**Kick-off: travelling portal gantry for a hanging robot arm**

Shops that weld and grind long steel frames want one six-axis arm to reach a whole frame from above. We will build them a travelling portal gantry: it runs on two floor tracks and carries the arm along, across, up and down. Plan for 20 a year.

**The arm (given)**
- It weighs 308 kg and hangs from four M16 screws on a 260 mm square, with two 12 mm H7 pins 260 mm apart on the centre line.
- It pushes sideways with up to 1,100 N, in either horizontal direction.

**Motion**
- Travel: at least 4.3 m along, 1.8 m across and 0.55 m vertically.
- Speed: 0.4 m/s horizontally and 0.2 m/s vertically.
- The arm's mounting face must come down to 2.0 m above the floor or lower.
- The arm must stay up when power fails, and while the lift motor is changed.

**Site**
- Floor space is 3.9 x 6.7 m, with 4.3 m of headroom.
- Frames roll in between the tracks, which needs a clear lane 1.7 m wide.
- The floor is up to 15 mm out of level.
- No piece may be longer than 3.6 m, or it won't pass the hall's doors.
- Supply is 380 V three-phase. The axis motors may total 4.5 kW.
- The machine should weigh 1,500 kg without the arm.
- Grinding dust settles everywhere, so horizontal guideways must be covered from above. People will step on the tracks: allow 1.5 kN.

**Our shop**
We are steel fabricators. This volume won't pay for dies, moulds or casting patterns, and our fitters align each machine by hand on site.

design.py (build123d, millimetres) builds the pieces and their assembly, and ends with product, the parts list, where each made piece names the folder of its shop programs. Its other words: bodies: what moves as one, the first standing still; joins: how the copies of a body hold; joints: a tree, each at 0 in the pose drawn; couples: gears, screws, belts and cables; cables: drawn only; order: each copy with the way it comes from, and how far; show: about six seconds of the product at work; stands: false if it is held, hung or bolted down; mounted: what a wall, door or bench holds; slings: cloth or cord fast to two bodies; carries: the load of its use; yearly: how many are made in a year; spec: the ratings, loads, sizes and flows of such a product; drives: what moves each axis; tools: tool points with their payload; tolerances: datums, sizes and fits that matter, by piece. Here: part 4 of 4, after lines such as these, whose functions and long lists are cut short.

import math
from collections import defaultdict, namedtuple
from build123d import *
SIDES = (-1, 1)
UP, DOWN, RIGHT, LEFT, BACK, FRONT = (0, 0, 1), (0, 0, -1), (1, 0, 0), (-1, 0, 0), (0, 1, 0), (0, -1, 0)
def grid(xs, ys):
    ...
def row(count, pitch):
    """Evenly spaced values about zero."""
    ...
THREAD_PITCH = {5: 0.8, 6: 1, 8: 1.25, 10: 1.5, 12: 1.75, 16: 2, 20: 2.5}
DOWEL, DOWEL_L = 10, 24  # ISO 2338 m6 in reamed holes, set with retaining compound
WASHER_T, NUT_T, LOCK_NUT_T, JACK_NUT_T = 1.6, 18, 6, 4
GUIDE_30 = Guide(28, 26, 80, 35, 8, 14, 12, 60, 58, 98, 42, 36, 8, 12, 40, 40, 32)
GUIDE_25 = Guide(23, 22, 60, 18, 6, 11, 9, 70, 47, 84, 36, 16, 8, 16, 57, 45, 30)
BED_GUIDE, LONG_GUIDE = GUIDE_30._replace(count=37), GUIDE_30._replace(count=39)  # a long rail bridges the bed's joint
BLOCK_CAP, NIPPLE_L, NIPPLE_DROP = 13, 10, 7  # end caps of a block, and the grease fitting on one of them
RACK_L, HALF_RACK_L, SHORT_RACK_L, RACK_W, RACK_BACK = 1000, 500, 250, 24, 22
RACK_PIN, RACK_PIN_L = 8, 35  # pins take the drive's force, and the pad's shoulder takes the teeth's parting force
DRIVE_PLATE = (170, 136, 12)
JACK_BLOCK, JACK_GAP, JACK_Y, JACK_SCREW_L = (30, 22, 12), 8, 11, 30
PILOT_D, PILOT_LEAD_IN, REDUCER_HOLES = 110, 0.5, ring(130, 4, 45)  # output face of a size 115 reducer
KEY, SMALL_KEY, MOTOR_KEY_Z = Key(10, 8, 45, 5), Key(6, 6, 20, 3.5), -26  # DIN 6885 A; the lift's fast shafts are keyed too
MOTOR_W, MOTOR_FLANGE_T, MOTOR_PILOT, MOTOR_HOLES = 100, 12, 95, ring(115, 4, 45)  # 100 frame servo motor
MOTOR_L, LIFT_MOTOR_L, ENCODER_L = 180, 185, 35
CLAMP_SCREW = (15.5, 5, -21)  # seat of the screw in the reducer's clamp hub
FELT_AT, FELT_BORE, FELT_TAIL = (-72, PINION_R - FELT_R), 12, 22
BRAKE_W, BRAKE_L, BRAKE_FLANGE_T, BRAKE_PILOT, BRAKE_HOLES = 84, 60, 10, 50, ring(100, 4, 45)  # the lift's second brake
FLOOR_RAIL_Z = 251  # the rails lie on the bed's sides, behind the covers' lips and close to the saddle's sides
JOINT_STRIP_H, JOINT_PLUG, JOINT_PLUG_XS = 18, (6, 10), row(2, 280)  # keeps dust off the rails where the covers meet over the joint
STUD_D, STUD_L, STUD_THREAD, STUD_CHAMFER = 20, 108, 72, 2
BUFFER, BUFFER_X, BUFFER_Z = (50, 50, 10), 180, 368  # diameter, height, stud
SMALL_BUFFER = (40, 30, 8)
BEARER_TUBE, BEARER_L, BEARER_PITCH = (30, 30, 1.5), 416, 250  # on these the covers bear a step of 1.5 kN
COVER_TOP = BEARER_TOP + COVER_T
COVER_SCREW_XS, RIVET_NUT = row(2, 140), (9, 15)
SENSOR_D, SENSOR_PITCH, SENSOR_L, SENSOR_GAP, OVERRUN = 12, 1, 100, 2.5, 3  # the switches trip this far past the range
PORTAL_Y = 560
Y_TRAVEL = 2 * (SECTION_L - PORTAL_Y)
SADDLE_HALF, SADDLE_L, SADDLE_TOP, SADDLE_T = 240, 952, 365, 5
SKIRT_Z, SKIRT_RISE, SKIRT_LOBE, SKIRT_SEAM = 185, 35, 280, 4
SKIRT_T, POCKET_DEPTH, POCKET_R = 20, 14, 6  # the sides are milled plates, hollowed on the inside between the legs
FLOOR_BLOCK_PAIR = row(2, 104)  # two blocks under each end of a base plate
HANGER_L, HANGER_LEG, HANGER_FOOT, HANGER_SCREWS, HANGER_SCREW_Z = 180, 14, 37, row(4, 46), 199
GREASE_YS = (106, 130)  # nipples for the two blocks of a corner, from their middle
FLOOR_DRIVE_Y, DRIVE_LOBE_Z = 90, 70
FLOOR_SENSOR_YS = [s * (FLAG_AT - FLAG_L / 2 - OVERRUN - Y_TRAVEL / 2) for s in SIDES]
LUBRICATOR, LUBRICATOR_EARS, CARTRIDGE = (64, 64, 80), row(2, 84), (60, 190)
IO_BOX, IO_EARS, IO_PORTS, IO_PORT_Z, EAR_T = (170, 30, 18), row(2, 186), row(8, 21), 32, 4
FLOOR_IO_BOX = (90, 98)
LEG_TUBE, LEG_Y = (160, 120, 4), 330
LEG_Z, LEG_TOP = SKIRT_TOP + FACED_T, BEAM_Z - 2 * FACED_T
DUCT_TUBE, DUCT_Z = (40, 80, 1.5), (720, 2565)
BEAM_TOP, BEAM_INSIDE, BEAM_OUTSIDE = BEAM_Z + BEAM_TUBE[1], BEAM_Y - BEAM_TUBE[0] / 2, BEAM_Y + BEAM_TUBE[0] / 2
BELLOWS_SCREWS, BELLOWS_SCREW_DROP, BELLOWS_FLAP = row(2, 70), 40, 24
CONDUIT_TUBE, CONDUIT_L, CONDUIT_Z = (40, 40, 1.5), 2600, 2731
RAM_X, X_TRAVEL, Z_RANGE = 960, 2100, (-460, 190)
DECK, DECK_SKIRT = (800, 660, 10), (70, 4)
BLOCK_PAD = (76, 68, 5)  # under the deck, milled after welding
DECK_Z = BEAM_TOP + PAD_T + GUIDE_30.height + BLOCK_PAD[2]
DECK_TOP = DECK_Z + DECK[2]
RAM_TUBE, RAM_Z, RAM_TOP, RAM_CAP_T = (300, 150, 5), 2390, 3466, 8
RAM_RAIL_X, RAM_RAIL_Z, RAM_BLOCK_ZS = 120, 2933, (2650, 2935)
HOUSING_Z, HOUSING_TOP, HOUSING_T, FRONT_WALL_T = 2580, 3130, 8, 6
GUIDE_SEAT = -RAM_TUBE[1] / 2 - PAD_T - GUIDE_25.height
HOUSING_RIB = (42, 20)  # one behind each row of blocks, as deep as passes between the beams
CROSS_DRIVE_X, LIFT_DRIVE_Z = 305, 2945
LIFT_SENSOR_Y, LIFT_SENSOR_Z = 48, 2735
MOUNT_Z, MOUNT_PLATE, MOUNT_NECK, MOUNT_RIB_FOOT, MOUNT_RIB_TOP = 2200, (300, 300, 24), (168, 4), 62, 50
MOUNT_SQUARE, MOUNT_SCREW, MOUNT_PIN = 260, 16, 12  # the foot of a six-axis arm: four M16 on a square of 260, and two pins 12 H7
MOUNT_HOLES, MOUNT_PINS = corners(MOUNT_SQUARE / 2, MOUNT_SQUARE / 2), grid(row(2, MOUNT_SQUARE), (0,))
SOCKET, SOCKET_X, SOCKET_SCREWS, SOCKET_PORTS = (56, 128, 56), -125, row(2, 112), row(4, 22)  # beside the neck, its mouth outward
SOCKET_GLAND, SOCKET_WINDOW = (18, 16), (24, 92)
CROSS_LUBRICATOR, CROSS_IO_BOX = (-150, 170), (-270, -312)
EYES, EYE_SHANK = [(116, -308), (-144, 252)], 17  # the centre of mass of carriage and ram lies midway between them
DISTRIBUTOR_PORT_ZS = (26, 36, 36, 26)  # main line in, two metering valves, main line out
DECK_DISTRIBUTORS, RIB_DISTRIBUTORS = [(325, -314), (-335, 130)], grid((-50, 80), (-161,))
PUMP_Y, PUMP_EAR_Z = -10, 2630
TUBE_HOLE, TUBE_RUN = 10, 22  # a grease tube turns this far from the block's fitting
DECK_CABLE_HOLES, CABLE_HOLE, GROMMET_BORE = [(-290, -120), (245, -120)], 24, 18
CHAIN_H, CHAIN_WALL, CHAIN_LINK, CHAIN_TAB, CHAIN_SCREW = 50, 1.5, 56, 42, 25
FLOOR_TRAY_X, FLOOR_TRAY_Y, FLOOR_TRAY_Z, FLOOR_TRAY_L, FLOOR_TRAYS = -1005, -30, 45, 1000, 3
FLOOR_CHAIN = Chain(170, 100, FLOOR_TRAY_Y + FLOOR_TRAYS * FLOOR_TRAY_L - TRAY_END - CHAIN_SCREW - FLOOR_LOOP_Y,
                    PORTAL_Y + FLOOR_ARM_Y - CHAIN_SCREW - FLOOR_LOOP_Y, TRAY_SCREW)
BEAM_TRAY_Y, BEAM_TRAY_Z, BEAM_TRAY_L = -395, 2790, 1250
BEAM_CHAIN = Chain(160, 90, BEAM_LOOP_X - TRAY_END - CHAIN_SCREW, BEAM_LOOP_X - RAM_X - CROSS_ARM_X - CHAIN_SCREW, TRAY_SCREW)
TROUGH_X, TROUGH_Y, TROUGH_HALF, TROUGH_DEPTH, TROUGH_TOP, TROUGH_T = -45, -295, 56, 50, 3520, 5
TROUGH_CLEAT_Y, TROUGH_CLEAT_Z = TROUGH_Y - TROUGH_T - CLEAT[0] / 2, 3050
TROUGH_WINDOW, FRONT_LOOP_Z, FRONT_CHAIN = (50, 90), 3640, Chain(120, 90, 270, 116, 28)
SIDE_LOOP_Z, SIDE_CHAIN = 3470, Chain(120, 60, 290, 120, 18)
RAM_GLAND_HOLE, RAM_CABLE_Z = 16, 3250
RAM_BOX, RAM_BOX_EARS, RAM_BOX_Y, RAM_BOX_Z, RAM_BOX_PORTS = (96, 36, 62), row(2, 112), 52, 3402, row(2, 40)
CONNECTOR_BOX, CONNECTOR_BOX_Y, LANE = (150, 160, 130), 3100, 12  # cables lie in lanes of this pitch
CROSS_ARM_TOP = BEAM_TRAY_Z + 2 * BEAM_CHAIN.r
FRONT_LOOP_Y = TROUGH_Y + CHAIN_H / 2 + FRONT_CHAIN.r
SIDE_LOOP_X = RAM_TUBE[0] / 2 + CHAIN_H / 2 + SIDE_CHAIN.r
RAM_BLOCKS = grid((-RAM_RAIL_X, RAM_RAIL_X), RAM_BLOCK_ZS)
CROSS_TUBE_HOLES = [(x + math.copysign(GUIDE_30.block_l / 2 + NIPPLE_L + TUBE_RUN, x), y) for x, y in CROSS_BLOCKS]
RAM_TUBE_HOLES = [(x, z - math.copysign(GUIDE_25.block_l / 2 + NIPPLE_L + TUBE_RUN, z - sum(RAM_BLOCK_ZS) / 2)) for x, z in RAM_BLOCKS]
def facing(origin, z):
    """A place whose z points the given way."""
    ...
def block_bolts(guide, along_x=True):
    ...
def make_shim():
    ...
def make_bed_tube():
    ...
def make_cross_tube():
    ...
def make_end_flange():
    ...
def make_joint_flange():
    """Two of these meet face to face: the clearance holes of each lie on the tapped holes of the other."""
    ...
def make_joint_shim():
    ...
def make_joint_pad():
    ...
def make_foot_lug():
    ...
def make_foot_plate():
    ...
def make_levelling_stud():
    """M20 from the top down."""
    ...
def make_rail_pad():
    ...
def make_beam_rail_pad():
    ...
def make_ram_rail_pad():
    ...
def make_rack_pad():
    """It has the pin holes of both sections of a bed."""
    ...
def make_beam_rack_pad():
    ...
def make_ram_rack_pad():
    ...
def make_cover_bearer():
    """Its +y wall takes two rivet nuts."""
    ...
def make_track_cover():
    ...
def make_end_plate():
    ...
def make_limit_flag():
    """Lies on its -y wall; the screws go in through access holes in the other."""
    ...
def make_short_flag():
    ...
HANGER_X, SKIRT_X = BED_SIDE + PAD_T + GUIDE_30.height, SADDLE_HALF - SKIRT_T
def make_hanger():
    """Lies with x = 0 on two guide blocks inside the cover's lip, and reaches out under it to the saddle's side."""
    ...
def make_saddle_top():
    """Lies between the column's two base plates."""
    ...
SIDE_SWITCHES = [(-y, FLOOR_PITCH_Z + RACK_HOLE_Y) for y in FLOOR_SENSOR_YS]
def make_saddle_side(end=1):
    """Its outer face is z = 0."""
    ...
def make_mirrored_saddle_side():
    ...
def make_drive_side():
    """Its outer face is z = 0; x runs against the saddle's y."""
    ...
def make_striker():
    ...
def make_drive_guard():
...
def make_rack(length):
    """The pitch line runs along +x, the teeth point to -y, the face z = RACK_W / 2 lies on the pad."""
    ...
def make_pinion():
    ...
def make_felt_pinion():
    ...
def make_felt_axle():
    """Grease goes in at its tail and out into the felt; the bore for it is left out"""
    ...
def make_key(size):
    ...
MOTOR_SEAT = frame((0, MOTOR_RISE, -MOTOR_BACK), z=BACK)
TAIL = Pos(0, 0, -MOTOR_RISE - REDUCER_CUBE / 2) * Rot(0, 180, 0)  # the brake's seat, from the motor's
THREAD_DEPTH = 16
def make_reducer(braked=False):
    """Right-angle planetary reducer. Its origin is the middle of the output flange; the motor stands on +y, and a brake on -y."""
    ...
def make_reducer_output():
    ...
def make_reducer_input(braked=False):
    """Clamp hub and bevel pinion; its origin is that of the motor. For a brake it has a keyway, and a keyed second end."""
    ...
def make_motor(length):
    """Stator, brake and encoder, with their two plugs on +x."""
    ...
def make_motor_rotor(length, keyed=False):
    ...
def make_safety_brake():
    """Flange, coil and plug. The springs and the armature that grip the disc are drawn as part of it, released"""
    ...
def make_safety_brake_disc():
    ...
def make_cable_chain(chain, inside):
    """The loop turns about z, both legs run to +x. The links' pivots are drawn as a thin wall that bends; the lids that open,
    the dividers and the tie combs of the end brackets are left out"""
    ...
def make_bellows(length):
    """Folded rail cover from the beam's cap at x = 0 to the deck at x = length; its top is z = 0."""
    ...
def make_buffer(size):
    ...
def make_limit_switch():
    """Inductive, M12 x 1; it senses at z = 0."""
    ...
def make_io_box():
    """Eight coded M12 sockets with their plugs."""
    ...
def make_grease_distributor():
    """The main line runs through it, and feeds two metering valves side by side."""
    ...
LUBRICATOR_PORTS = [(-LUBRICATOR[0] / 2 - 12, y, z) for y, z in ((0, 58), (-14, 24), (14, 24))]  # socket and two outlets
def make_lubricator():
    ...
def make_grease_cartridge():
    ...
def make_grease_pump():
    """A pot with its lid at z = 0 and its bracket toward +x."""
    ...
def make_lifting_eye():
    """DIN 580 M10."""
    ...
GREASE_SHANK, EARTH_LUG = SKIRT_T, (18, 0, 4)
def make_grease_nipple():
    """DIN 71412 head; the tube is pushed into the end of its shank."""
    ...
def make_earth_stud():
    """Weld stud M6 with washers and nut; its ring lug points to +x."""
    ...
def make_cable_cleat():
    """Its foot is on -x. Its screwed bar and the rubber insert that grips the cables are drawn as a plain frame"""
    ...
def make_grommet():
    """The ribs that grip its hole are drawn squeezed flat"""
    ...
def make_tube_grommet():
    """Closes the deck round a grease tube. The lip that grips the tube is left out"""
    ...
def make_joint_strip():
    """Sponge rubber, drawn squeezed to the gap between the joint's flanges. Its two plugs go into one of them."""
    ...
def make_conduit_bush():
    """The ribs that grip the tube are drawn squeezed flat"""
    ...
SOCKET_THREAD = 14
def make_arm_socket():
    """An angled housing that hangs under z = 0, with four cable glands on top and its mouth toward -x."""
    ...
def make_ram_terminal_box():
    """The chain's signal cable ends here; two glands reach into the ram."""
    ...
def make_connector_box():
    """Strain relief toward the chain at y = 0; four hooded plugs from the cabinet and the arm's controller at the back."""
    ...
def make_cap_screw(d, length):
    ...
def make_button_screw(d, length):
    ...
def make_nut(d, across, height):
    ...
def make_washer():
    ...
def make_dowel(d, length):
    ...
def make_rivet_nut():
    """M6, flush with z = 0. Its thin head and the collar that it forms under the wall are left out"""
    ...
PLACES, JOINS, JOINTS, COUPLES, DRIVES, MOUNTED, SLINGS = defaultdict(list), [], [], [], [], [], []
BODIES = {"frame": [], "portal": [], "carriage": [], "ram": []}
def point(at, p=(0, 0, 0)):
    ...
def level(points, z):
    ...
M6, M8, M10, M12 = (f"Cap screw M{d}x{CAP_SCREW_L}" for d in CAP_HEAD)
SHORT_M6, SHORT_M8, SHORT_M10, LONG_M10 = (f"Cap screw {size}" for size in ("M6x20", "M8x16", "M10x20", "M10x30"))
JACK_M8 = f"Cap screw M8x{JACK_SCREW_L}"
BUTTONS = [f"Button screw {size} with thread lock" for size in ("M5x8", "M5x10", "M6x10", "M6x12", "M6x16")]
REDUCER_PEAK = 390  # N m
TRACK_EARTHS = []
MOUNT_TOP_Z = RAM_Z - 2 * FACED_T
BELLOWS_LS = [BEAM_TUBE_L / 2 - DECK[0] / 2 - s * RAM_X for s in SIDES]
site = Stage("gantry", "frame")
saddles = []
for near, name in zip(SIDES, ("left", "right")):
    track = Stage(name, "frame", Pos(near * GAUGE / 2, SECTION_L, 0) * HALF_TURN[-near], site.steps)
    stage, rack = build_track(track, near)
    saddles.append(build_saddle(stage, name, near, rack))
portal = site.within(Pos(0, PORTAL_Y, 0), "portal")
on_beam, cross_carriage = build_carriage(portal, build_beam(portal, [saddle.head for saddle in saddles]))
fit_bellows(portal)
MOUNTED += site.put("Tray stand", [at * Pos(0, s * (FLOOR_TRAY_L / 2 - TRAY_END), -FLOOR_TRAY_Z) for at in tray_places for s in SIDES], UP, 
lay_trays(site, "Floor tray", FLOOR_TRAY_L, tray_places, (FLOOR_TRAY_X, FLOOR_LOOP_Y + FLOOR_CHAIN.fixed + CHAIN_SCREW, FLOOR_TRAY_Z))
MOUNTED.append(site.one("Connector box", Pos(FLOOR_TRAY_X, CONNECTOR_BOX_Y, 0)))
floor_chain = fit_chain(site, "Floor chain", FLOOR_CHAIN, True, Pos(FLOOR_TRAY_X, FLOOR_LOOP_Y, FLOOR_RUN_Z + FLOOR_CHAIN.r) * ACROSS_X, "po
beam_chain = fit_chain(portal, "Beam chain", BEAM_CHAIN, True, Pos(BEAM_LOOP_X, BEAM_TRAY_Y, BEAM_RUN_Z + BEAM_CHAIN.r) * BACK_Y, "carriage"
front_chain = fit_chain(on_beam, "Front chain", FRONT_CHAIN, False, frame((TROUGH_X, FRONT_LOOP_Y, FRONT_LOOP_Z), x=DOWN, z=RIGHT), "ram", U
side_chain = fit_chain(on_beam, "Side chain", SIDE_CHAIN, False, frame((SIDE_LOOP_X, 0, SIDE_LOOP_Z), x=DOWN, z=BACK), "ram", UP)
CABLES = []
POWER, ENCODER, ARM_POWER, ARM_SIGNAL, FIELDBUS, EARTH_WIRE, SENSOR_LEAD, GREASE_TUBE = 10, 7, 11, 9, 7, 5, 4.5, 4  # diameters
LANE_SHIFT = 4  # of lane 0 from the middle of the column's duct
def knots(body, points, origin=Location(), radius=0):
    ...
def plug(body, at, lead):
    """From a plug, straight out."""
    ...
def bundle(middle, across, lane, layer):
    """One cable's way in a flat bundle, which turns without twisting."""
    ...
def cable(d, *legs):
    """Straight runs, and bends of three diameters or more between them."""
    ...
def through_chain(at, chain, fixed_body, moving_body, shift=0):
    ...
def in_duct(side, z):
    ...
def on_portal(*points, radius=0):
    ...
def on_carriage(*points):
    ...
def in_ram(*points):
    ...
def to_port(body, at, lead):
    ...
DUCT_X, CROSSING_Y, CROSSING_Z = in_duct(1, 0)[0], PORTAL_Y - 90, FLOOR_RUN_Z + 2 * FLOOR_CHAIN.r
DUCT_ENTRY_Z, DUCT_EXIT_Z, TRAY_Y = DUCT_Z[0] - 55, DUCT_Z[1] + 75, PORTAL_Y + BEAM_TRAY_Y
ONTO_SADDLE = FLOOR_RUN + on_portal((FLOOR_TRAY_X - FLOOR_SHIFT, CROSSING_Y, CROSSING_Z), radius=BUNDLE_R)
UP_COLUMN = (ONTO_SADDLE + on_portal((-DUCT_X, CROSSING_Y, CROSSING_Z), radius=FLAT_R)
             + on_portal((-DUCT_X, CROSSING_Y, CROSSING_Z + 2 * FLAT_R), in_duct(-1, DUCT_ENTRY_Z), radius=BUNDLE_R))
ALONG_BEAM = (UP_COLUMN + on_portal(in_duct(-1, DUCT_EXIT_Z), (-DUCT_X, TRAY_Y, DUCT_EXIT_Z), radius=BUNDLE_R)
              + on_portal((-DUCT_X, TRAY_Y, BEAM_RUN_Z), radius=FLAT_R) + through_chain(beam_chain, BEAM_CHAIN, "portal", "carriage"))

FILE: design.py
def wire_saddles():
    left, right = saddles
    for d, at, layer, x in ((POWER, left.drive.power, 1, 95 - DUCT_X), (ENCODER, left.drive.encoder, -1, 78 - DUCT_X)):
        cable(d, bundle(ONTO_SADDLE + on_portal((x, CROSSING_Y, CROSSING_Z)), RIGHT, 4, layer), to_port("portal", at, at.position.X - x))
    cable(FIELDBUS, bundle(ONTO_SADDLE + on_portal((55 - DUCT_X, CROSSING_Y, CROSSING_Z)), RIGHT, 3, 1), to_port("portal", left.ports[0], 45))
    cable(EARTH_WIRE, bundle(ONTO_SADDLE + on_portal((125 - DUCT_X, CROSSING_Y, CROSSING_Z)), RIGHT, 3, -1), to_port("portal", left.earth, 22))
    box_side, lug = FLOOR_TRAY_X - CONNECTOR_BOX[0] / 2, TRACK_EARTHS[0]
    cable(EARTH_WIRE, knots("frame", [(box_side, CONNECTOR_BOX_Y + 80, 20), (box_side - 40, CONNECTOR_BOX_Y + 80, 20), (box_side - 90, lug.position.Y, 20)]),
          to_port("frame", lug, lug.position.Z - 20))

    conduit = [(-8, -8), (-8, 8), (5, 0)]
    ends = [to_port("portal", right.drive.power, 90), to_port("portal", right.drive.encoder, 70), to_port("portal", right.ports[0], 60)]
    for d, lane, (y, z), end in zip((POWER, ENCODER, FIELDBUS), (-2, -1, 0), conduit, ends):
        y, z = PORTAL_Y - BEAM_OUTSIDE - CONDUIT_TUBE[0] / 2 + y, CONDUIT_Z + z
        down = [(x, y + lane * LANE, z) for x, y, z in (in_duct(1, DUCT_Z[1] + 30), in_duct(1, DUCT_ENTRY_Z))]
        across = [(s * (CONDUIT_L / 2 + 45), y, z) for s in SIDES]
        cable(d, bundle(UP_COLUMN + on_portal(in_duct(-1, DUCT_Z[1] + 30)), RIGHT, lane, 1), on_portal(*across, *down), end)

    low, over, window_y, felt_y = SADDLE_TOP + 7, SADDLE_TOP + 14, FLOOR_DRIVE_Y + 28, FLOOR_DRIVE_Y - FELT_AT[0]
    for saddle in saddles:
        def on_saddle(*points):
            return knots("portal", points, saddle.at)

        def to_box(port, x):
            y = FLOOR_IO_BOX[1] + IO_PORTS[port]
            return on_saddle((x, y, low), (x, y, low + 55)) + to_port("portal", saddle.ports[port], low + 55 - SADDLE_TOP - IO_PORT_Z)

        near, far = FLOOR_SENSOR_YS
        cable(SENSOR_LEAD, plug("portal", saddle.lubricator[0], 24), on_saddle((112, -195, LEG_Z + LUBRICATOR_PORTS[0][2]), (119, -160, low)), to_box(2, 121))
        cable(SENSOR_LEAD, plug("portal", saddle.switches[0], 18), on_saddle((302, near, 280), (270, -95, 330), (270, -95, low), (132, -95, low)), to_box(3, 132))
        cable(SENSOR_LEAD, plug("portal", saddle.switches[1], 18), on_saddle((302, far, 280), (270, 194, 330), (270, 194, low), (135, 194, low)), to_box(5, 135))
        cable(GREASE_TUBE, plug("portal", saddle.lubricator[2], 15), on_saddle((121, -210, LEG_Z + LUBRICATOR_PORTS[2][2]), (146, -165, over), (146, window_y, over), (268, window_y, over)),
              on_saddle((268, felt_y, low), (285, felt_y, COVER_TOP)), to_port("portal", saddle.drive.felt, 23))

        # The floor blocks are greased by hand, each from a nipple in the saddle's side. The lubricator's second outlet is switched off.
        fitting, inner, under = FLOOR_BLOCK_PAIR[1] + GUIDE_30.block_l / 2 + NIPPLE_L, HANGER_X - NIPPLE_DROP, SKIRT_Z - 13
        first, second = GREASE_YS
        lines = ([(inner, -fitting, FLOOR_RAIL_Z), (inner, -second, FLOOR_RAIL_Z), (HANGER_X, -second, under), (HANGER_X, first, under),
                  (HANGER_X, first, HANGER_SCREW_Z), (SKIRT_X, first, HANGER_SCREW_Z)],
                 [(inner, fitting, FLOOR_RAIL_Z), (inner, second, FLOOR_RAIL_Z), (inner, second, HANGER_SCREW_Z), (SKIRT_X, second, HANGER_SCREW_Z)])
        for s, end in grid(SIDES, SIDES):
            for line in lines:
                cable(GREASE_TUBE, on_saddle(*[(s * x, end * (LEG_Y + y), z) for x, y, z in line]))


def wire_carriage():
    c, high, run = cross_carriage, DECK_TOP + 60, CROSS_ARM_TOP + CHAIN_H / 2

    def from_beam(lane, layer, x):
        return bundle(ALONG_BEAM + on_carriage((x, BEAM_TRAY_Y, run)), RIGHT, lane, layer)

    for d, at, layer, x in ((POWER, c.cross.power, 1, 160), (ENCODER, c.cross.encoder, -1, 148)):
        cable(d, from_beam(2, layer, x), on_carriage((x, -180, run - 20 * layer)), to_port("carriage", at, 72))
    for d, lane, at, lead in ((FIELDBUS, 0, c.ports[7], 62), (POWER, -1, c.lift.power, 90), (ENCODER, -2, c.lift.encoder, 90)):
        y, z = TROUGH_CLEAT_Y, TROUGH_CLEAT_Z - 20 * (lane + 1)
        onward = [(-150, y, z + 51)] + [(at.position.X - RAM_X, y, z + 51)] * (lane < 0)
        cable(d, from_beam(lane, -1, 140), on_carriage((95, BEAM_TRAY_Y + lane * LANE + LANE_SHIFT, z + 20), (TROUGH_X + 40, y, z), (TROUGH_X - 30, y, z), *onward),
              to_port("carriage", at, lead))
    cable(EARTH_WIRE, from_beam(2.5, 0, 175), on_carriage((150, -352, run - 50)), to_port("carriage", c.earth, 30))

    rise_y, fall_y = FRONT_LOOP_Y - FRONT_CHAIN.r, FRONT_LOOP_Y + FRONT_CHAIN.r
    socket = [[(SOCKET_X, y, RAM_Z + 60), (SOCKET_X, y, MOUNT_TOP_Z + SOCKET_GLAND[1])] for y in SOCKET_PORTS]
    for (lane, layer), shift, end in zip(((-3, -1), (-3, 1), (1, 1)), row(3, LANE), socket):
        x = TROUGH_X + shift
        cable(ARM_POWER, from_beam(lane, layer, x), on_carriage((x, rise_y, run - layer * LANE / 2)),
              through_chain(front_chain, FRONT_CHAIN, "carriage", "ram", shift), in_ram((x, fall_y, RAM_MIDDLE), *end))
    rise_x, fall_x = SIDE_LOOP_X + SIDE_CHAIN.r, SIDE_LOOP_X - SIDE_CHAIN.r
    glands = [[(-90, RAM_BOX_Y, RAM_BOX_Z + z), (12 - RAM_TUBE[0] / 2, RAM_BOX_Y, RAM_BOX_Z + z)] for z in RAM_BOX_PORTS]
    cable(ARM_SIGNAL, from_beam(1, -1, 130), on_carriage((130, -200, run + LANE / 2), (rise_x, -200, high + 30), (rise_x, 0, high + 30)),
          through_chain(side_chain, SIDE_CHAIN, "carriage", "ram"), in_ram((fall_x, 0, RAM_CABLE_Z), (40, 0, RAM_CABLE_Z), *glands[1]))
    cable(ARM_SIGNAL, in_ram(*glands[0][::-1], (-90, RAM_BOX_Y, RAM_Z + 200), *socket[3]))

    def to_box(port, y):
        return on_carriage((CROSS_IO_BOX[0] + IO_PORTS[port], y, high)) + to_port("carriage", c.ports[port], high - DECK_TOP - IO_PORT_Z)

    def up_through(hole, dx, dy, z, start=DECK_Z - 100):
        x, y = DECK_CABLE_HOLES[hole]
        return on_carriage((x + dx, y + dy, start), (x + dx, y + dy, z))

    cable(SENSOR_LEAD, plug("carriage", c.switches[1], 54), on_carriage((250, -245, high + 7), (120, -235, high + 7)), to_box(6, -235))
    cable(SENSOR_LEAD, plug("carriage", c.switches[3], 22), on_carriage((304, -120, LIFT_SENSOR_Z)), up_through(1, 5, 0, high),
          on_carriage((250, -228, high)), to_box(5, -228))
    cable(SENSOR_LEAD, plug("carriage", c.lubricator[0], 30), on_carriage((-280, 244, high), (-280, -70, high), (-260, -110, high)), to_box(4, -230))
    cable(SENSOR_LEAD, plug("carriage", c.switches[2], 22), on_carriage((-304, -115, LIFT_SENSOR_Z)), up_through(0, 4, 3, high), to_box(3, -170))
    cable(SENSOR_LEAD, plug("carriage", c.switches[0], 46), to_box(2, -230))
    # The pump's lead and its main line rise close to the housing, clear of the column's head plate when the buffers are squeezed.
    cable(SENSOR_LEAD, plug("carriage", c.pump[0], 47), up_through(0, 0, -4, high - 15, PUMP_EAR_Z), to_box(1, -180))
    cable(SENSOR_LEAD, plug("carriage", c.lift.brake, 53), up_through(0, -4, 3, high), to_box(0, -170))

    low, flat = DECK_TOP + 24, DECK_TOP + 10
    cable(GREASE_TUBE, plug("carriage", c.lubricator[1], 21), on_carriage((-262, 235, low), (-262, 100, low), (-292, 60, low), (-292, 60, LIFT_DRIVE_Z + FELT_AT[0])),
          to_port("carriage", c.lift.felt, 20))
    cable(GREASE_TUBE, plug("carriage", c.lubricator[2], 14), on_carriage((240, 228, low + 20)), up_through(1, -3, 4, low)[::-1], to_port("carriage", c.cross.felt, 120))

    def to_ram_block(i):
        (x, z), (_, block_z) = RAM_TUBE_HOLES[i], RAM_BLOCKS[i]
        y = GUIDE_SEAT + NIPPLE_DROP
        return on_carriage((x, face, z), (x, y, z), (x, y, z + math.copysign(TUBE_RUN, block_z - z)))

    def to_cross_block(i):
        (x, y), z = CROSS_TUBE_HOLES[i], DECK_Z - BLOCK_PAD[2] - NIPPLE_DROP
        return on_carriage((x, y, above), (x, y, z), (x - math.copysign(TUBE_RUN, x), y, z))

    # Single-line greasing: one main line runs through the four distributors and ends at a bleed screw. Each time the pump raises and
    # relieves its pressure, every metering valve gives its own block one dose, whatever the others do. A pressure switch reports the cycle.
    (_, face), leads = RIB_DISTRIBUTORS[0], (16, 14, 14, 16)
    main, above = RAM_BLOCK_ZS[0] + HOUSING_RIB[1] / 2 + DISTRIBUTOR_PORT_ZS[0] + leads[0], DECK_TOP + DISTRIBUTOR_PORT_ZS[1] + leads[1]
    a, b, front, back = ([plug("carriage", port, lead) for port, lead in zip(ports, leads)] for ports in c.distributors)
    for valve, block in ((a[1], 0), (a[2], 1), (b[1], 3), (b[2], 2)):
        cable(GREASE_TUBE, valve[:1], on_carriage((valve[0].at.X - RAM_X, face, RAM_TUBE_HOLES[block][1])), to_ram_block(block))
    for legs in ((plug("carriage", c.pump[1], 84), on_carriage((DECK_CABLE_HOLES[0][0], face, main)), a[0][::-1]),
                 (a[3], b[0][::-1]),
                 (b[3], on_carriage((242, face, main)), up_through(1, -3, -4, low + 18), front[0][::-1]),
                 (front[1], on_carriage((316, -240, above)), to_cross_block(2)),
                 (front[2], on_carriage((334, -270, above), (364, -200, flat), (364, 190, flat), (330, 240, above)), to_cross_block(3)),
                 (front[3], on_carriage((352, -280, low + 18), (370, -220, flat), (370, 315, flat), (-362, 315, flat)),
                  on_carriage((-362, 200, flat), (-362, 165, low + 18)), back[0][::-1]),
                 (back[1], to_cross_block(1)),
                 (back[2], on_carriage((-270, 130, above), (-270, 70, low + 45), (-270, -60, low + 20), (-270, -240, low + 20)), to_cross_block(0))):
        cable(GREASE_TUBE, *legs)


wire_saddles()
wire_carriage()


def copies(piece, shape):
    return [at * shape for at in PLACES[piece]]


if __name__ == "__main__":
    assembly = Compound(children=[
        *copies("Foot plate", make_foot_plate()),  # Foot plate
        *copies("Levelling stud", make_levelling_stud()),  # Levelling stud
        *copies("Bed tube", make_bed_tube()),  # Bed tube
        *copies("Cross tube", make_cross_tube()),  # Cross tube
        *copies("Joint flange", make_joint_flange()),  # Joint flange
        *copies("Joint shim", make_joint_shim()),  # Joint shim
        *copies("End flange", make_end_flange()),  # End flange
        *copies("Joint pad", make_joint_pad()),  # Joint pad
        *copies("Foot lug", make_foot_lug()),  # Foot lug
        *copies("Rail pad", make_rail_pad()),  # Rail pad
        *copies("Rack pad", make_rack_pad()),  # Rack pad
        *copies("Cover bearer", make_cover_bearer()),  # Cover bearer
        *copies("Track cover", make_track_cover()),  # Track cover
        *copies("End plate", make_end_plate()),  # End plate
        *copies("Limit flag", make_limit_flag()),  # Limit flag
        *copies("Short flag", make_short_flag()),  # Short flag
        *copies("Hanger", make_hanger()),  # Hanger
        *copies("Saddle top", make_saddle_top()),  # Saddle top
        *copies("Saddle side", make_saddle_side()),  # Saddle side
        *copies("Mirrored saddle side", make_mirrored_saddle_side()),  # Mirrored saddle side
        *copies("Drive side", make_drive_side()),  # Drive side
        *copies("Striker", make_striker()),  # Striker
        *copies("Jack block", make_jack_block()),  # Jack block
        *copies("Drive plate", make_drive_plate()),  # Drive plate
        *copies("Shim", make_shim()),  # Shim
        *copies("Drive guard", make_drive_guard()),  # Drive guard
        *copies("Guard lid", make_guard_lid()),  # Guard lid
        *copies("Column leg", make_column_leg()),  # Column leg
        *copies("Rung A", make_rung(0)),  # Rung A
        *copies("Rung B", make_rung(1)),  # Rung B
        *copies("Rung C", make_rung(2)),  # Rung C
        *copies("Rung D", make_rung(3)),  # Rung D
        *copies("Brace A", make_brace(0)),  # Brace A
        *copies("Brace B", make_brace(1)),  # Brace B
        *copies("Brace C", make_brace(2)),  # Brace C
        *copies("Base plate", make_base_plate()),  # Base plate
        *copies("Head plate", make_head_plate()),  # Head plate

        *copies("Side gusset", make_side_gusset()),  # Side gusset
        *copies("Foot gusset", make_foot_gusset()),  # Foot gusset
        *copies("Head gusset", make_head_gusset()),  # Head gusset
        *copies("Column duct", make_column_duct()),  # Column duct
        *copies("Beam tube", make_beam_tube()),  # Beam tube
        *copies("Beam tie", make_beam_tie()),  # Beam tie
        *copies("Tie flange", make_tie_flange()),  # Tie flange
        *copies("Tie pad", make_tie_pad()),  # Tie pad
        *copies("Beam seat", make_beam_seat()),  # Beam seat
        *copies("Beam cap", make_beam_cap()),  # Beam cap
        *copies("Beam gusset", make_beam_gusset()),  # Beam gusset
        *copies("Stop post", make_stop_post()),  # Stop post
        *copies("Stop foot", make_stop_foot()),  # Stop foot
        *copies("Beam rail pad", make_beam_rail_pad()),  # Beam rail pad
        *copies("Beam rack pad", make_beam_rack_pad()),  # Beam rack pad
        *copies("Tray shelf", make_tray_shelf()),  # Tray shelf
        *copies("Beam conduit", make_beam_conduit()),  # Beam conduit
        *copies("Guide plate", make_guide_plate()),  # Guide plate
        *copies("Left wall", make_left_wall()),  # Left wall
        *copies("Right wall", make_right_wall()),  # Right wall
        *copies("Back wall", make_back_wall()),  # Back wall
        *copies("Front wall", make_front_wall()),  # Front wall
        *copies("Wall lug", make_wall_lug()),  # Wall lug
        *copies("Carriage deck", make_carriage_deck()),  # Carriage deck
        *copies("Deck skirt", make_deck_skirt()),  # Deck skirt
        *copies("Housing gusset", make_housing_gusset()),  # Housing gusset
        *copies("Rear gusset", make_rear_gusset()),  # Rear gusset
        *copies("Housing rib", make_housing_rib()),  # Housing rib
        *copies("Rib gusset", make_rib_gusset()),  # Rib gusset
        *copies("Block pad", make_block_pad()),  # Block pad
        *copies("Datum pad", make_datum_pad()),  # Datum pad
        *copies("Ram shim", make_ram_shim()),  # Ram shim
        *copies("Chain trough", make_chain_trough()),  # Chain trough
        *copies("Stop block", make_stop_block()),  # Stop block
        *copies("Ram tube", make_ram_tube()),  # Ram tube
        *copies("Ram flange", make_ram_flange()),  # Ram flange
        *copies("Ram cap", make_ram_cap()),  # Ram cap
        *copies("Ram post", make_ram_post()),  # Ram post
        *copies("Ram catch", make_ram_catch()),  # Ram catch
        *copies("Ram rail pad", make_ram_rail_pad()),  # Ram rail pad
        *copies("Ram rack pad", make_ram_rack_pad()),  # Ram rack pad
        *copies("Mount top", make_mount_top()),  # Mount top
        *copies("Mount neck", make_mount_neck()),  # Mount neck
        *copies("Mount rib", make_mount_rib()),  # Mount rib
        *copies("Robot mount", make_robot_mount()),  # Robot mount
        *copies("Tray stand", make_tray_stand()),  # Tray stand
        *copies("Floor tray", make_floor_tray()),  # Floor tray
        *copies("Beam tray", make_beam_tray()),  # Beam tray
        *copies("Floor chain arm", make_floor_chain_arm()),  # Floor chain arm
        *copies("Beam chain arm", make_beam_chain_arm()),  # Beam chain arm
        *copies("Side chain post", make_side_chain_post()),  # Side chain post
        *copies("Rail", make_rail(GUIDE_30)),  # Rail
        *copies("Long rail", make_rail(LONG_GUIDE)),  # Long rail
        *copies("Guide block", make_guide_block(GUIDE_30)),  # Guide block
        *copies("Ram rail", make_rail(GUIDE_25)),  # Ram rail
        *copies("Ram guide block", make_guide_block(GUIDE_25)),  # Ram guide block
        *copies("Rack", make_rack(RACK_L)),  # Rack
        *copies("Half rack", make_rack(HALF_RACK_L)),  # Half rack
        *copies("Short rack", make_rack(SHORT_RACK_L)),  # Short rack
        *copies("Pinion", make_pinion()),  # Pinion
        *copies("Felt pinion", make_felt_pinion()),  # Felt pinion
        *copies("Felt axle", make_felt_axle()),  # Felt axle
        *copies("Key", make_key(KEY)),  # Key
        *copies("Small key", make_key(SMALL_KEY)),  # Small key
        *copies("Reducer", make_reducer()),  # Reducer
        *copies("Reducer output", make_reducer_output()),  # Reducer output
        *copies("Reducer input", make_reducer_input()),  # Reducer input
        *copies("Motor", make_motor(MOTOR_L)),  # Motor
        *copies("Motor rotor", make_motor_rotor(MOTOR_L)),  # Motor rotor
        *copies("Lift reducer", make_reducer(braked=True)),  # Lift reducer
        *copies("Lift reducer output", make_reducer_output()),  # Lift reducer output
        *copies("Lift reducer input", make_reducer_input(braked=True)),  # Lift reducer input
        *copies("Lift motor", make_motor(LIFT_MOTOR_L)),  # Lift motor
        *copies("Lift motor rotor", make_motor_rotor(LIFT_MOTOR_L, keyed=True)),  # Lift motor rotor
        *copies("Safety brake", make_safety_brake()),  # Safety brake
        *copies("Safety brake disc", make_safety_brake_disc()),  # Safety brake disc
        *copies("Floor chain", make_cable_chain(FLOOR_CHAIN, True)),  # Floor chain
        *copies("Beam chain", make_cable_chain(BEAM_CHAIN, True)),  # Beam chain
        *copies("Front chain", make_cable_chain(FRONT_CHAIN, False)),  # Front chain
        *copies("Side chain", make_cable_chain(SIDE_CHAIN, False)),  # Side chain
        *copies("Left bellows", make_bellows(BELLOWS_LS[0])),  # Left bellows
        *copies("Right bellows", make_bellows(BELLOWS_LS[1])),  # Right bellows
        *copies("Floor buffer", make_buffer(BUFFER)),  # Floor buffer
        *copies("Small buffer", make_buffer(SMALL_BUFFER)),  # Small buffer
        *copies("Limit switch", make_limit_switch()),  # Limit switch
        *copies("Sensor box", make_io_box()),  # Sensor box
        *copies("Carriage sensor box", make_io_box()),  # Carriage sensor box
        *copies("Connector box", make_connector_box()),  # Connector box
        *copies("Arm socket", make_arm_socket()),  # Arm socket
        *copies("Ram terminal box", make_ram_terminal_box()),  # Ram terminal box
        *copies("Lubricator", make_lubricator()),  # Lubricator
        *copies("Grease cartridge", make_grease_cartridge()),  # Grease cartridge
        *copies("Grease pump", make_grease_pump()),  # Grease pump
        *copies("Grease distributor", make_grease_distributor()),  # Grease distributor
        *copies("Lifting eye", make_lifting_eye()),  # Lifting eye
        *copies("Grease nipple", make_grease_nipple()),  # Grease nipple
        *copies("Earth stud", make_earth_stud()),  # Earth stud
        *copies("Cable cleat", make_cable_cleat()),  # Cable cleat
        *copies("Grommet", make_grommet()),  # Grommet
        *copies("Tube grommet", make_tube_grommet()),  # Tube grommet
        *copies("Joint strip", make_joint_strip()),  # Joint strip
        *copies("Conduit bush", make_conduit_bush()),  # Conduit bush
        *copies("Cap screw M6x20", make_cap_screw(6, 20)),  # Cap screw M6x20
        *copies("Cap screw M6x25", make_cap_screw(6, 25)),  # Cap screw M6x25
        *copies("Cap screw M8x16", make_cap_screw(8, 16)),  # Cap screw M8x16
        *copies("Cap screw M8x25", make_cap_screw(8, 25)),  # Cap screw M8x25
        *copies("Cap screw M8x30", make_cap_screw(8, JACK_SCREW_L)),  # Cap screw M8x30
        *copies("Cap screw M10x20", make_cap_screw(10, 20)),  # Cap screw M10x20
        *copies("Cap screw M10x25", make_cap_screw(10, 25)),  # Cap screw M10x25
        *copies("Cap screw M10x30", make_cap_screw(10, 30)),  # Cap screw M10x30
        *copies("Cap screw M12x25", make_cap_screw(12, 25)),  # Cap screw M12x25
        *copies("Button screw M5x8 with thread lock", make_button_screw(5, 8)),  # Button screw M5x8 with thread lock
        *copies("Button screw M5x10 with thread lock", make_button_screw(5, 10)),  # Button screw M5x10 with thread lock
        *copies("Button screw M6x10 with thread lock", make_button_screw(6, 10)),  # Button screw M6x10 with thread lock
        *copies("Button screw M6x12 with thread lock", make_button_screw(6, 12)),  # Button screw M6x12 with thread lock
        *copies("Button screw M6x16 with thread lock", make_button_screw(6, 16)),  # Button screw M6x16 with thread lock
        *copies("Levelling nut", make_nut(STUD_D, 30, NUT_T)),  # Levelling nut
        *copies("Switch nut", make_nut(SENSOR_D, 18, LOCK_NUT_T)),  # Switch nut
        *copies("Jack nut", make_nut(8, 13, JACK_NUT_T)),  # Jack nut
        *copies("Washer", make_washer()),  # Washer
        *copies("Dowel", make_dowel(DOWEL, DOWEL_L)),  # Dowel
        *copies("Rack pin", make_dowel(RACK_PIN, RACK_PIN_L)),  # Rack pin
        *copies("Rivet nut", make_rivet_nut()),  # Rivet nut
    ])

# ================================================================ product
STEEL, SHEET, SHEET_ALLOY, BAR_ALLOY = "mild steel S235", "steel DC01", "aluminium 5052-H32", "aluminium 6061-T6"
GREY, DARK, YELLOW, BLACK_PAINT, BLACKENED, ZINC = "#686b6e paint", "#404144 paint", "#d6c828 paint", "#1c1c1e paint", "blackened steel", "zinc steel"


def thread(d, at, length, male=False, pitch=None):
    """From a place, down its z."""
    return {"male": male, "d": d, "pitch": pitch or THREAD_PITCH[d], "from": point(at), "to": point(at, (0, 0, -length))}


def switch_threads(points, t):
    return [thread(SENSOR_D, at, t, pitch=SENSOR_PITCH) for at in level(points, t)]


THREADS = {"Drive side": switch_threads(SIDE_SWITCHES, SKIRT_T), "Carriage deck": switch_threads(DECK_SWITCHES, DECK[2]),
           "Left wall": switch_threads(WALL_SWITCHES, HOUSING_T), "Right wall": switch_threads(WALL_SWITCHES, HOUSING_T),
           "Levelling stud": [thread(STUD_D, Pos(0, 0, STUD_L), STUD_THREAD, True)]}


def made(material, finish, *names):
    return {name: {"folder": name.lower().replace(" ", "_"), "material": material, "finish": finish, **({"threads": THREADS[name]} if name in THREADS else {})}
            for name in names}


def unit(name, material, finish, grams=None, threads=(), **more):
    return {"bought": name, "material": material, "finish": finish, **({"grams": grams} if grams else {}), **({"threads": list(threads)} if threads else {}), **more}


def guide_pieces(rails, block, kind, guide, block_grams):
    name = f"profile rail guide {kind} blocks with end seals"
    return {**{rail: unit(name, "bearing steel 100Cr6", "steel", grams) for rail, grams in rails.items()},
            block: unit(name, "bearing steel 100Cr6", "steel", block_grams,
                        [thread(guide.bolt, at, guide.tapped) for at in level(block_bolts(guide), guide.height)])}


def drive_pieces(kind, ratio, motor_name, finish, motor_grams, rotor_grams, braked=False):
    reducer = f"right-angle planetary reducer size 115, {ratio}:1, 5 arcmin, {REDUCER_PEAK} N m peak" + ", keyed input shaft with a second end" * braked
    tapped = [thread(8, at, THREAD_DEPTH) for at in level(REDUCER_HOLES, 0) + [MOTOR_SEAT * at for at in level(MOTOR_HOLES, 0)]]
    tapped += [thread(6, MOTOR_SEAT * TAIL * at, THREAD_DEPTH + 2) for at in level(BRAKE_HOLES, 0)] * braked
    parts = {"reducer": unit(reducer, BAR_ALLOY, "#85888b paint", 8400, tapped),
             "reducer output": unit(reducer, "alloy steel 42CrMo4", "steel", 1250),
             "reducer input": unit(reducer, "alloy steel 42CrMo4", "steel", 750, [thread(6, facing((CLAMP_SCREW[0], -0.75, CLAMP_SCREW[2]), BACK), 16)]),
             "motor": unit(motor_name, BAR_ALLOY, finish, motor_grams), "motor rotor": unit(motor_name, "steel C45", "steel", rotor_grams)}
    return {(kind + noun).capitalize(): part for noun, part in parts.items()}


def chain_piece(chain, finish):
    """Its links are stiff and turn on pins; "flexible" stands for that"""
    return unit(f"enclosed cable chain {chain.w} x {CHAIN_H}, R {chain.r}, with end brackets and strain relief", "PA6-GF30", finish, flexible=True)


RACK_SET = "helical rack and pinion set, module 2, hardened and ground, with felt pinion"
BELLOWS = unit("folding bellows, coated fabric", "fabric", "#323234 plastic", None,
               [thread(5, facing((0, y, -BELLOWS_SCREW_DROP), LEFT), 6) for y in BELLOWS_SCREWS])
SAFETY_BRAKE = "spring-applied safety brake 24 V 25 W, 8 N m, IP65, with release switch and M12 plug"
SENSOR_BOX = "fieldbus input and output box 24 V, eight M12 sockets, outputs 2 A on a supply of their own"
PAYLOAD = 308  # kg: a hanging six-axis arm
SIDE_LOAD = 1100  # N: the arm's inertia at the drives' rated force
TOOL_POINT = point(cross_carriage.at, (0, 0, MOUNT_Z))

product = {
    "name": "Travelling portal gantry, seventh axis for a hanging robot arm",
    "yearly": 20,
    "pieces": {
        **made(STEEL, GREY, "Foot plate", "Levelling stud", "Bed tube", "Cross tube", "Joint flange", "End flange", "Joint pad", "Foot lug", "Rail pad",
               "Rack pad", "Cover bearer", "End plate", "Saddle top", "Saddle side", "Mirrored saddle side", "Drive side", "Striker", "Jack block",
               "Column leg", "Rung A", "Rung B", "Rung C", "Rung D", "Brace A", "Brace B", "Brace C", "Base plate", "Head plate", "Side gusset",
               "Foot gusset", "Head gusset", "Column duct", "Beam tube", "Beam tie", "Tie flange", "Tie pad", "Beam seat", "Beam cap", "Beam gusset",
               "Stop post", "Stop foot", "Beam rail pad", "Beam rack pad", "Tray shelf", "Guide plate", "Stop block", "Left wall", "Right wall",
               "Back wall", "Front wall", "Wall lug", "Carriage deck", "Block pad", "Datum pad", "Deck skirt", "Housing gusset", "Rear gusset",
               "Housing rib", "Rib gusset", "Chain trough", "Mount top", "Mount neck", "Mount rib", "Robot mount", "Beam chain arm"),
        **made(SHEET_ALLOY, GREY, "Track cover"),
        **made(STEEL, YELLOW, "Limit flag", "Short flag"),
        **made(STEEL, BLACKENED, "Hanger", "Drive plate"),
        **made(SHEET, GREY, "Drive guard", "Guard lid", "Floor tray", "Beam tray"),
        **made(STEEL, BLACK_PAINT, "Beam conduit", "Tray stand"),
        **made(SHEET, BLACKENED, "Shim", "Joint shim", "Ram shim"),
        **made(STEEL, DARK, "Ram tube", "Ram flange", "Ram cap", "Ram post", "Ram catch", "Ram rail pad", "Ram rack pad"),
        **made(BAR_ALLOY, DARK, "Floor chain arm"),
        **made(STEEL, ZINC, "Side chain post"),
        **guide_pieces({"Rail": 12500, "Long rail": 13900}, "Guide block", "size 30, slim", GUIDE_30, 800),
        **guide_pieces({"Ram rail": 3470}, "Ram guide block", "size 25, flanged", GUIDE_25, 590),
        "Rack": unit(RACK_SET, "steel C45", "blackened steel", 4000),
        "Half rack": unit(RACK_SET, "steel C45", "blackened steel", 2000),
        "Short rack": unit(RACK_SET, "steel C45", "blackened steel", 1000),
        "Pinion": unit(RACK_SET, "case-hardening steel 16MnCr5", "steel", 780),
        "Felt pinion": unit(RACK_SET, "felt", "#d8d2c0 felt"),
        "Felt axle": unit(RACK_SET, "steel C45", "blackened steel", 150, [thread(10, Location(), DRIVE_PLATE[2], True)]),
        "Key": unit("parallel key DIN 6885 A 10 x 8 x 45", "steel C45", "steel"),
        "Small key": unit("parallel key DIN 6885 A 6 x 6 x 20", "steel C45", "steel"),
        **drive_pieces("", 20, "AC servo motor 380 V 1 kW 3000 rpm 3.18 N m, IP65, 24 V brake 4 N m, multi-turn absolute encoder, thermal protector",
                       "#6a6c70 paint", 3300, 1200),
        **drive_pieces("Lift ", 40, "AC servo motor 380 V 1.5 kW 3000 rpm 4.77 N m, IP65, 24 V brake 8 N m, multi-turn absolute encoder, thermal protector",
                       "#c4b8b6 paint", 4100, 1600, braked=True),
        "Safety brake": unit(SAFETY_BRAKE, "steel C45", BLACKENED, 1700),
        "Safety brake disc": unit(SAFETY_BRAKE, "steel C45", "steel", 200),
        "Floor chain": chain_piece(FLOOR_CHAIN, "#cdd0ea plastic"),
        "Beam chain": chain_piece(BEAM_CHAIN, "#38383a plastic"),
        "Front chain": chain_piece(FRONT_CHAIN, "#38383a plastic"),
        "Side chain": chain_piece(SIDE_CHAIN, "#38383a plastic"),
        "Left bellows": BELLOWS,
        "Right bellows": BELLOWS,
        "Floor buffer": unit("rubber buffer 50 x 50 with M10 stud", "rubber", "black rubber", None, [thread(10, Location(), 10, True)]),
        "Small buffer": unit("polyurethane rubber buffer 40 x 30 with M8 stud", "rubber", "black rubber", None, [thread(8, Location(), 10, True)]),
        "Limit switch": unit("inductive limit switch M12 x 1 x 100, 24 V, 4 mm, normally closed, with plug", "brass C360", "nickel", 50,
                             [thread(SENSOR_D, Pos(0, 0, SENSOR_L - 8), SENSOR_L - 8, True, SENSOR_PITCH)]),
        "Sensor box": unit(SENSOR_BOX, "PA6-GF30", "#2a2a2c plastic", 180),
        "Carriage sensor box": unit(SENSOR_BOX, "PA6-GF30", "#d6c828 plastic", 180),
        "Connector box": unit("connector box with terminals, earth bar and four coded heavy-duty plugs, 500 V 16 A", BAR_ALLOY, GREY, 2800),
        "Arm socket": unit("coded heavy-duty modular socket in an angled housing, for the arm's six motors, brakes and encoders, 500 V 16 A", BAR_ALLOY,
                           "aluminium", 550, [thread(6, at, SOCKET_THREAD) for at in level(grid((0,), SOCKET_SCREWS), 0)]),
        "Ram terminal box": unit("terminal box for the arm's signals, 24 V, with two cable glands", "PA6-GF30", "#1c1c1e plastic", 160),
        "Lubricator": unit("cartridge lubricator 24 V 5 W, two separately pumped outlets, M12 plug", "PA6-GF30", "#3a3a3c plastic", 450,
                           [thread(16, Pos(0, 0, LUBRICATOR[2]), 14)]),
        "Grease cartridge": unit("grease cartridge 400 cm3, NLGI 1", "PP", "white plastic", 450, [thread(16, Location(), 12, True)]),
        "Grease pump": unit("single-line pump for fluid grease, 24 V 20 W, with 1 litre pot, relief valve, pressure switch and M12 plug", BAR_ALLOY,
                            "#85888b paint", 2200),
        "Grease distributor": unit("single-line piston distributor for fluid grease, through main line, two metering valves of 0.1 cm3", STEEL, YELLOW, 300),
        "Lifting eye": unit("eye bolt DIN 580 M10", "steel C45", YELLOW, None, [thread(10, Location(), EYE_SHANK, True)]),
        "Grease nipple": unit("grease nipple DIN 71412 A M6 with push-in fitting for a 4 mm tube", STEEL, ZINC, None, [thread(6, Location(), GREASE_SHANK, True)]),
        "Earth stud": unit("weld-on earth stud M6 with nut, toothed washer and ring lug", STEEL, ZINC),
        "Cable cleat": unit("weld-on cable cleat with rubber insert", STEEL, GREY),
        "Grommet": unit(f"push-in cable grommet {CABLE_HOLE} x {GROMMET_BORE}", "rubber", "black rubber"),
        "Tube grommet": unit(f"push-in grommet for a {GREASE_TUBE} mm tube in a {TUBE_HOLE + 4} mm hole", "rubber", "black rubber"),
        "Joint strip": unit(f"sponge rubber strip {JOINT_STRIP_H} x 3 x {BEARER_L} with two push-in plugs", "rubber", "black rubber"),
        "Conduit bush": unit("push-in end bush for 40 x 40 tube", "PP", "#1c1c1e plastic"),
        **{name: {"bought": "ISO4762 " + name.split()[-1]} for name in (SHORT_M6, M6, SHORT_M8, M8, JACK_M8, SHORT_M10, M10, LONG_M10, M12)},
        **{name: {"bought": "ISO7380 " + name.split()[2]} for name in BUTTONS},
        "Levelling nut": {"bought": f"ISO4032 M{STUD_D}", "finish": BLACKENED},
        "Switch nut": {"bought": f"ISO4035 M{SENSOR_D}x1"},
        "Jack nut": {"bought": "ISO4035 M8"},
        "Washer": {"bought": "ISO7089 M8"},
        "Dowel": {"bought": f"ISO2338 {DOWEL}x{DOWEL_L}"},
        "Rack pin": {"bought": f"ISO2338 {RACK_PIN}x{RACK_PIN_L}"},
        "Rivet nut": unit("blind rivet nut M6 with small countersunk head", STEEL, ZINC, None, [thread(6, Location(), RIVET_NUT[1])]),
    },
    "bodies": BODIES,
    "joins": JOINS,
    # The ranges are the controller's. Past each end lie first a limit switch, then a buffer, then the ends of rack and rails.
    "joints": [
        {"name": "Y", "type": "slide", "on": "frame", "moves": "portal", "at": [0, PORTAL_Y, FLOOR_RAIL_Z], "axis": BACK, "range": [0, Y_TRAVEL]},
        {"name": "X", "type": "slide", "on": "portal", "moves": "carriage", "at": [RAM_X, PORTAL_Y, DECK_Z], "axis": RIGHT,
         "range": [s * X_TRAVEL / 2 - RAM_X for s in SIDES]},
        {"name": "Z", "type": "slide", "on": "carriage", "moves": "ram", "at": [RAM_X, PORTAL_Y + GUIDE_SEAT, sum(RAM_BLOCK_ZS) / 2], "axis": UP,
         "range": Z_RANGE},
        *JOINTS,
    ],
    "couples": COUPLES,
    "drives": DRIVES,
    "slings": SLINGS,
    "tools": [{"on": cross_carriage.mount, "at": TOOL_POINT, "payload_kg": PAYLOAD}],
    "carries": [{"on": [cross_carriage.mount], "newtons": round(9.81 * PAYLOAD)}],
    # The cabinet stands apart, with the isolator, a breaker for each supply, the servo drives and their braking resistors.
    # The arm's controller stands beside it. Supplies, through the four plugs on the connector box:
    #   380 V three-phase, 16 A breaker: four servo drives (3 x 1 kW, 2.7 A, 8 A peak; 1 x 1.5 kW, 4.2 A, 12.6 A peak)
    #   24 V, 10 A, with a 4 A fuse in each branch: four motor brakes (0.8 A each), the safety brake (1.1 A), three sensor boxes,
    #   three lubricators (0.2 A each), the grease pump (0.9 A)
    #   the arm controller's six drives (10 A each) and brake outputs: three motor cables, each 9 x 1 mm2 for two motors, their brakes and earth
    #   the arm controller's 24 V, 2 A and encoder bus: the signal cable, by way of the ram's terminal box
    # Each motor has a power cable (4 x 1.5 mm2 with earth, and a brake pair on its drive's brake output) and an encoder cable to its drive.
    # Each sensor box has a fieldbus cable with 24 V. Its inputs read the two limit switches of its axis or floor side, the pump's pressure
    # switch and the safety brake's release switch; its outputs run the lubricator and the pump, and release the safety brake.
    # The first switch of each pair is also the home mark.
    # The cell's two-channel stop button, shared with the arm, acts on the cabinet's safety relay: the drives stop and lose their torque
    # (STO), the sensor boxes' outputs lose their supply, and all five brakes fall in. The controller tests the lift's two brakes in turn
    # at each start. A fault of either floor drive stops both. The machine works inside the cell's fence, with its gate on the same relay.
    # Earth wires of 6 mm2 go from the connector box's earth bar to studs on the left track, the portal and the cross carriage. The ram is
    # earthed through the arm socket. The right track's stud takes a wire straight from the cabinet, which is left out
    "cables": CABLES,
    "order": site.steps,
    "show": [
        {"move": {"Z": Z_RANGE[0]}, "seconds": 1},
        {"move": {"Z": Z_RANGE[1]}, "seconds": 1},
        {"move": {"Y": 2500, "X": -1700}, "seconds": 2},
        {"move": {"Z": Z_RANGE[0]}, "seconds": 1},
        {"move": {"Z": 0, "Y": 0, "X": 0}, "seconds": 2},
    ],
    "stands": False,
    "mounted": MOUNTED,  # the floor anchors of feet, tray stands and connector box are left out
    "tolerances": {
        "Drive plate": {"general": "ISO 2768-mK", "datums": [[0, DRIVE_PLATE[1] / 2 - 6, 0], [PILOT_D / 2, 0, DRIVE_PLATE[2] / 2]],
                        "features": [{"at": [0, 0, DRIVE_PLATE[2] / 2], "size": "H7", "ra": 1.6}]},
        "Robot mount": {"general": "ISO 2768-mK", "datums": [[0, MOUNT_SQUARE / 2, 0], *([x, y, MOUNT_PLATE[2] / 2] for x, y in MOUNT_PINS)],
                        "features": [{"at": [x, y, MOUNT_PLATE[2] / 2], "size": "H7", "ra": 1.6} for x, y in MOUNT_PINS]},
        # Pin holes are reamed through both pieces once these are set, as are those of joint flanges and racks; each route lists its own
        "together": [*([side, "Base plate"] for side in ("Saddle side", "Mirrored saddle side", "Drive side")), ["Head plate", "Beam seat"],
                     ["Guide plate", "Wall lug"], ["Ram flange", "Mount top"]],
    },
    "spec": {"grams": 1500000, "volts": 380, "watts": 4500, "mates": [[cross_carriage.mount, f"holes {MOUNT_SQUARE}"]],
             "loads": [{"on": cross_carriage.mount, "newtons": SIDE_LOAD, "way": way} for way in (RIGHT, BACK)]},
}
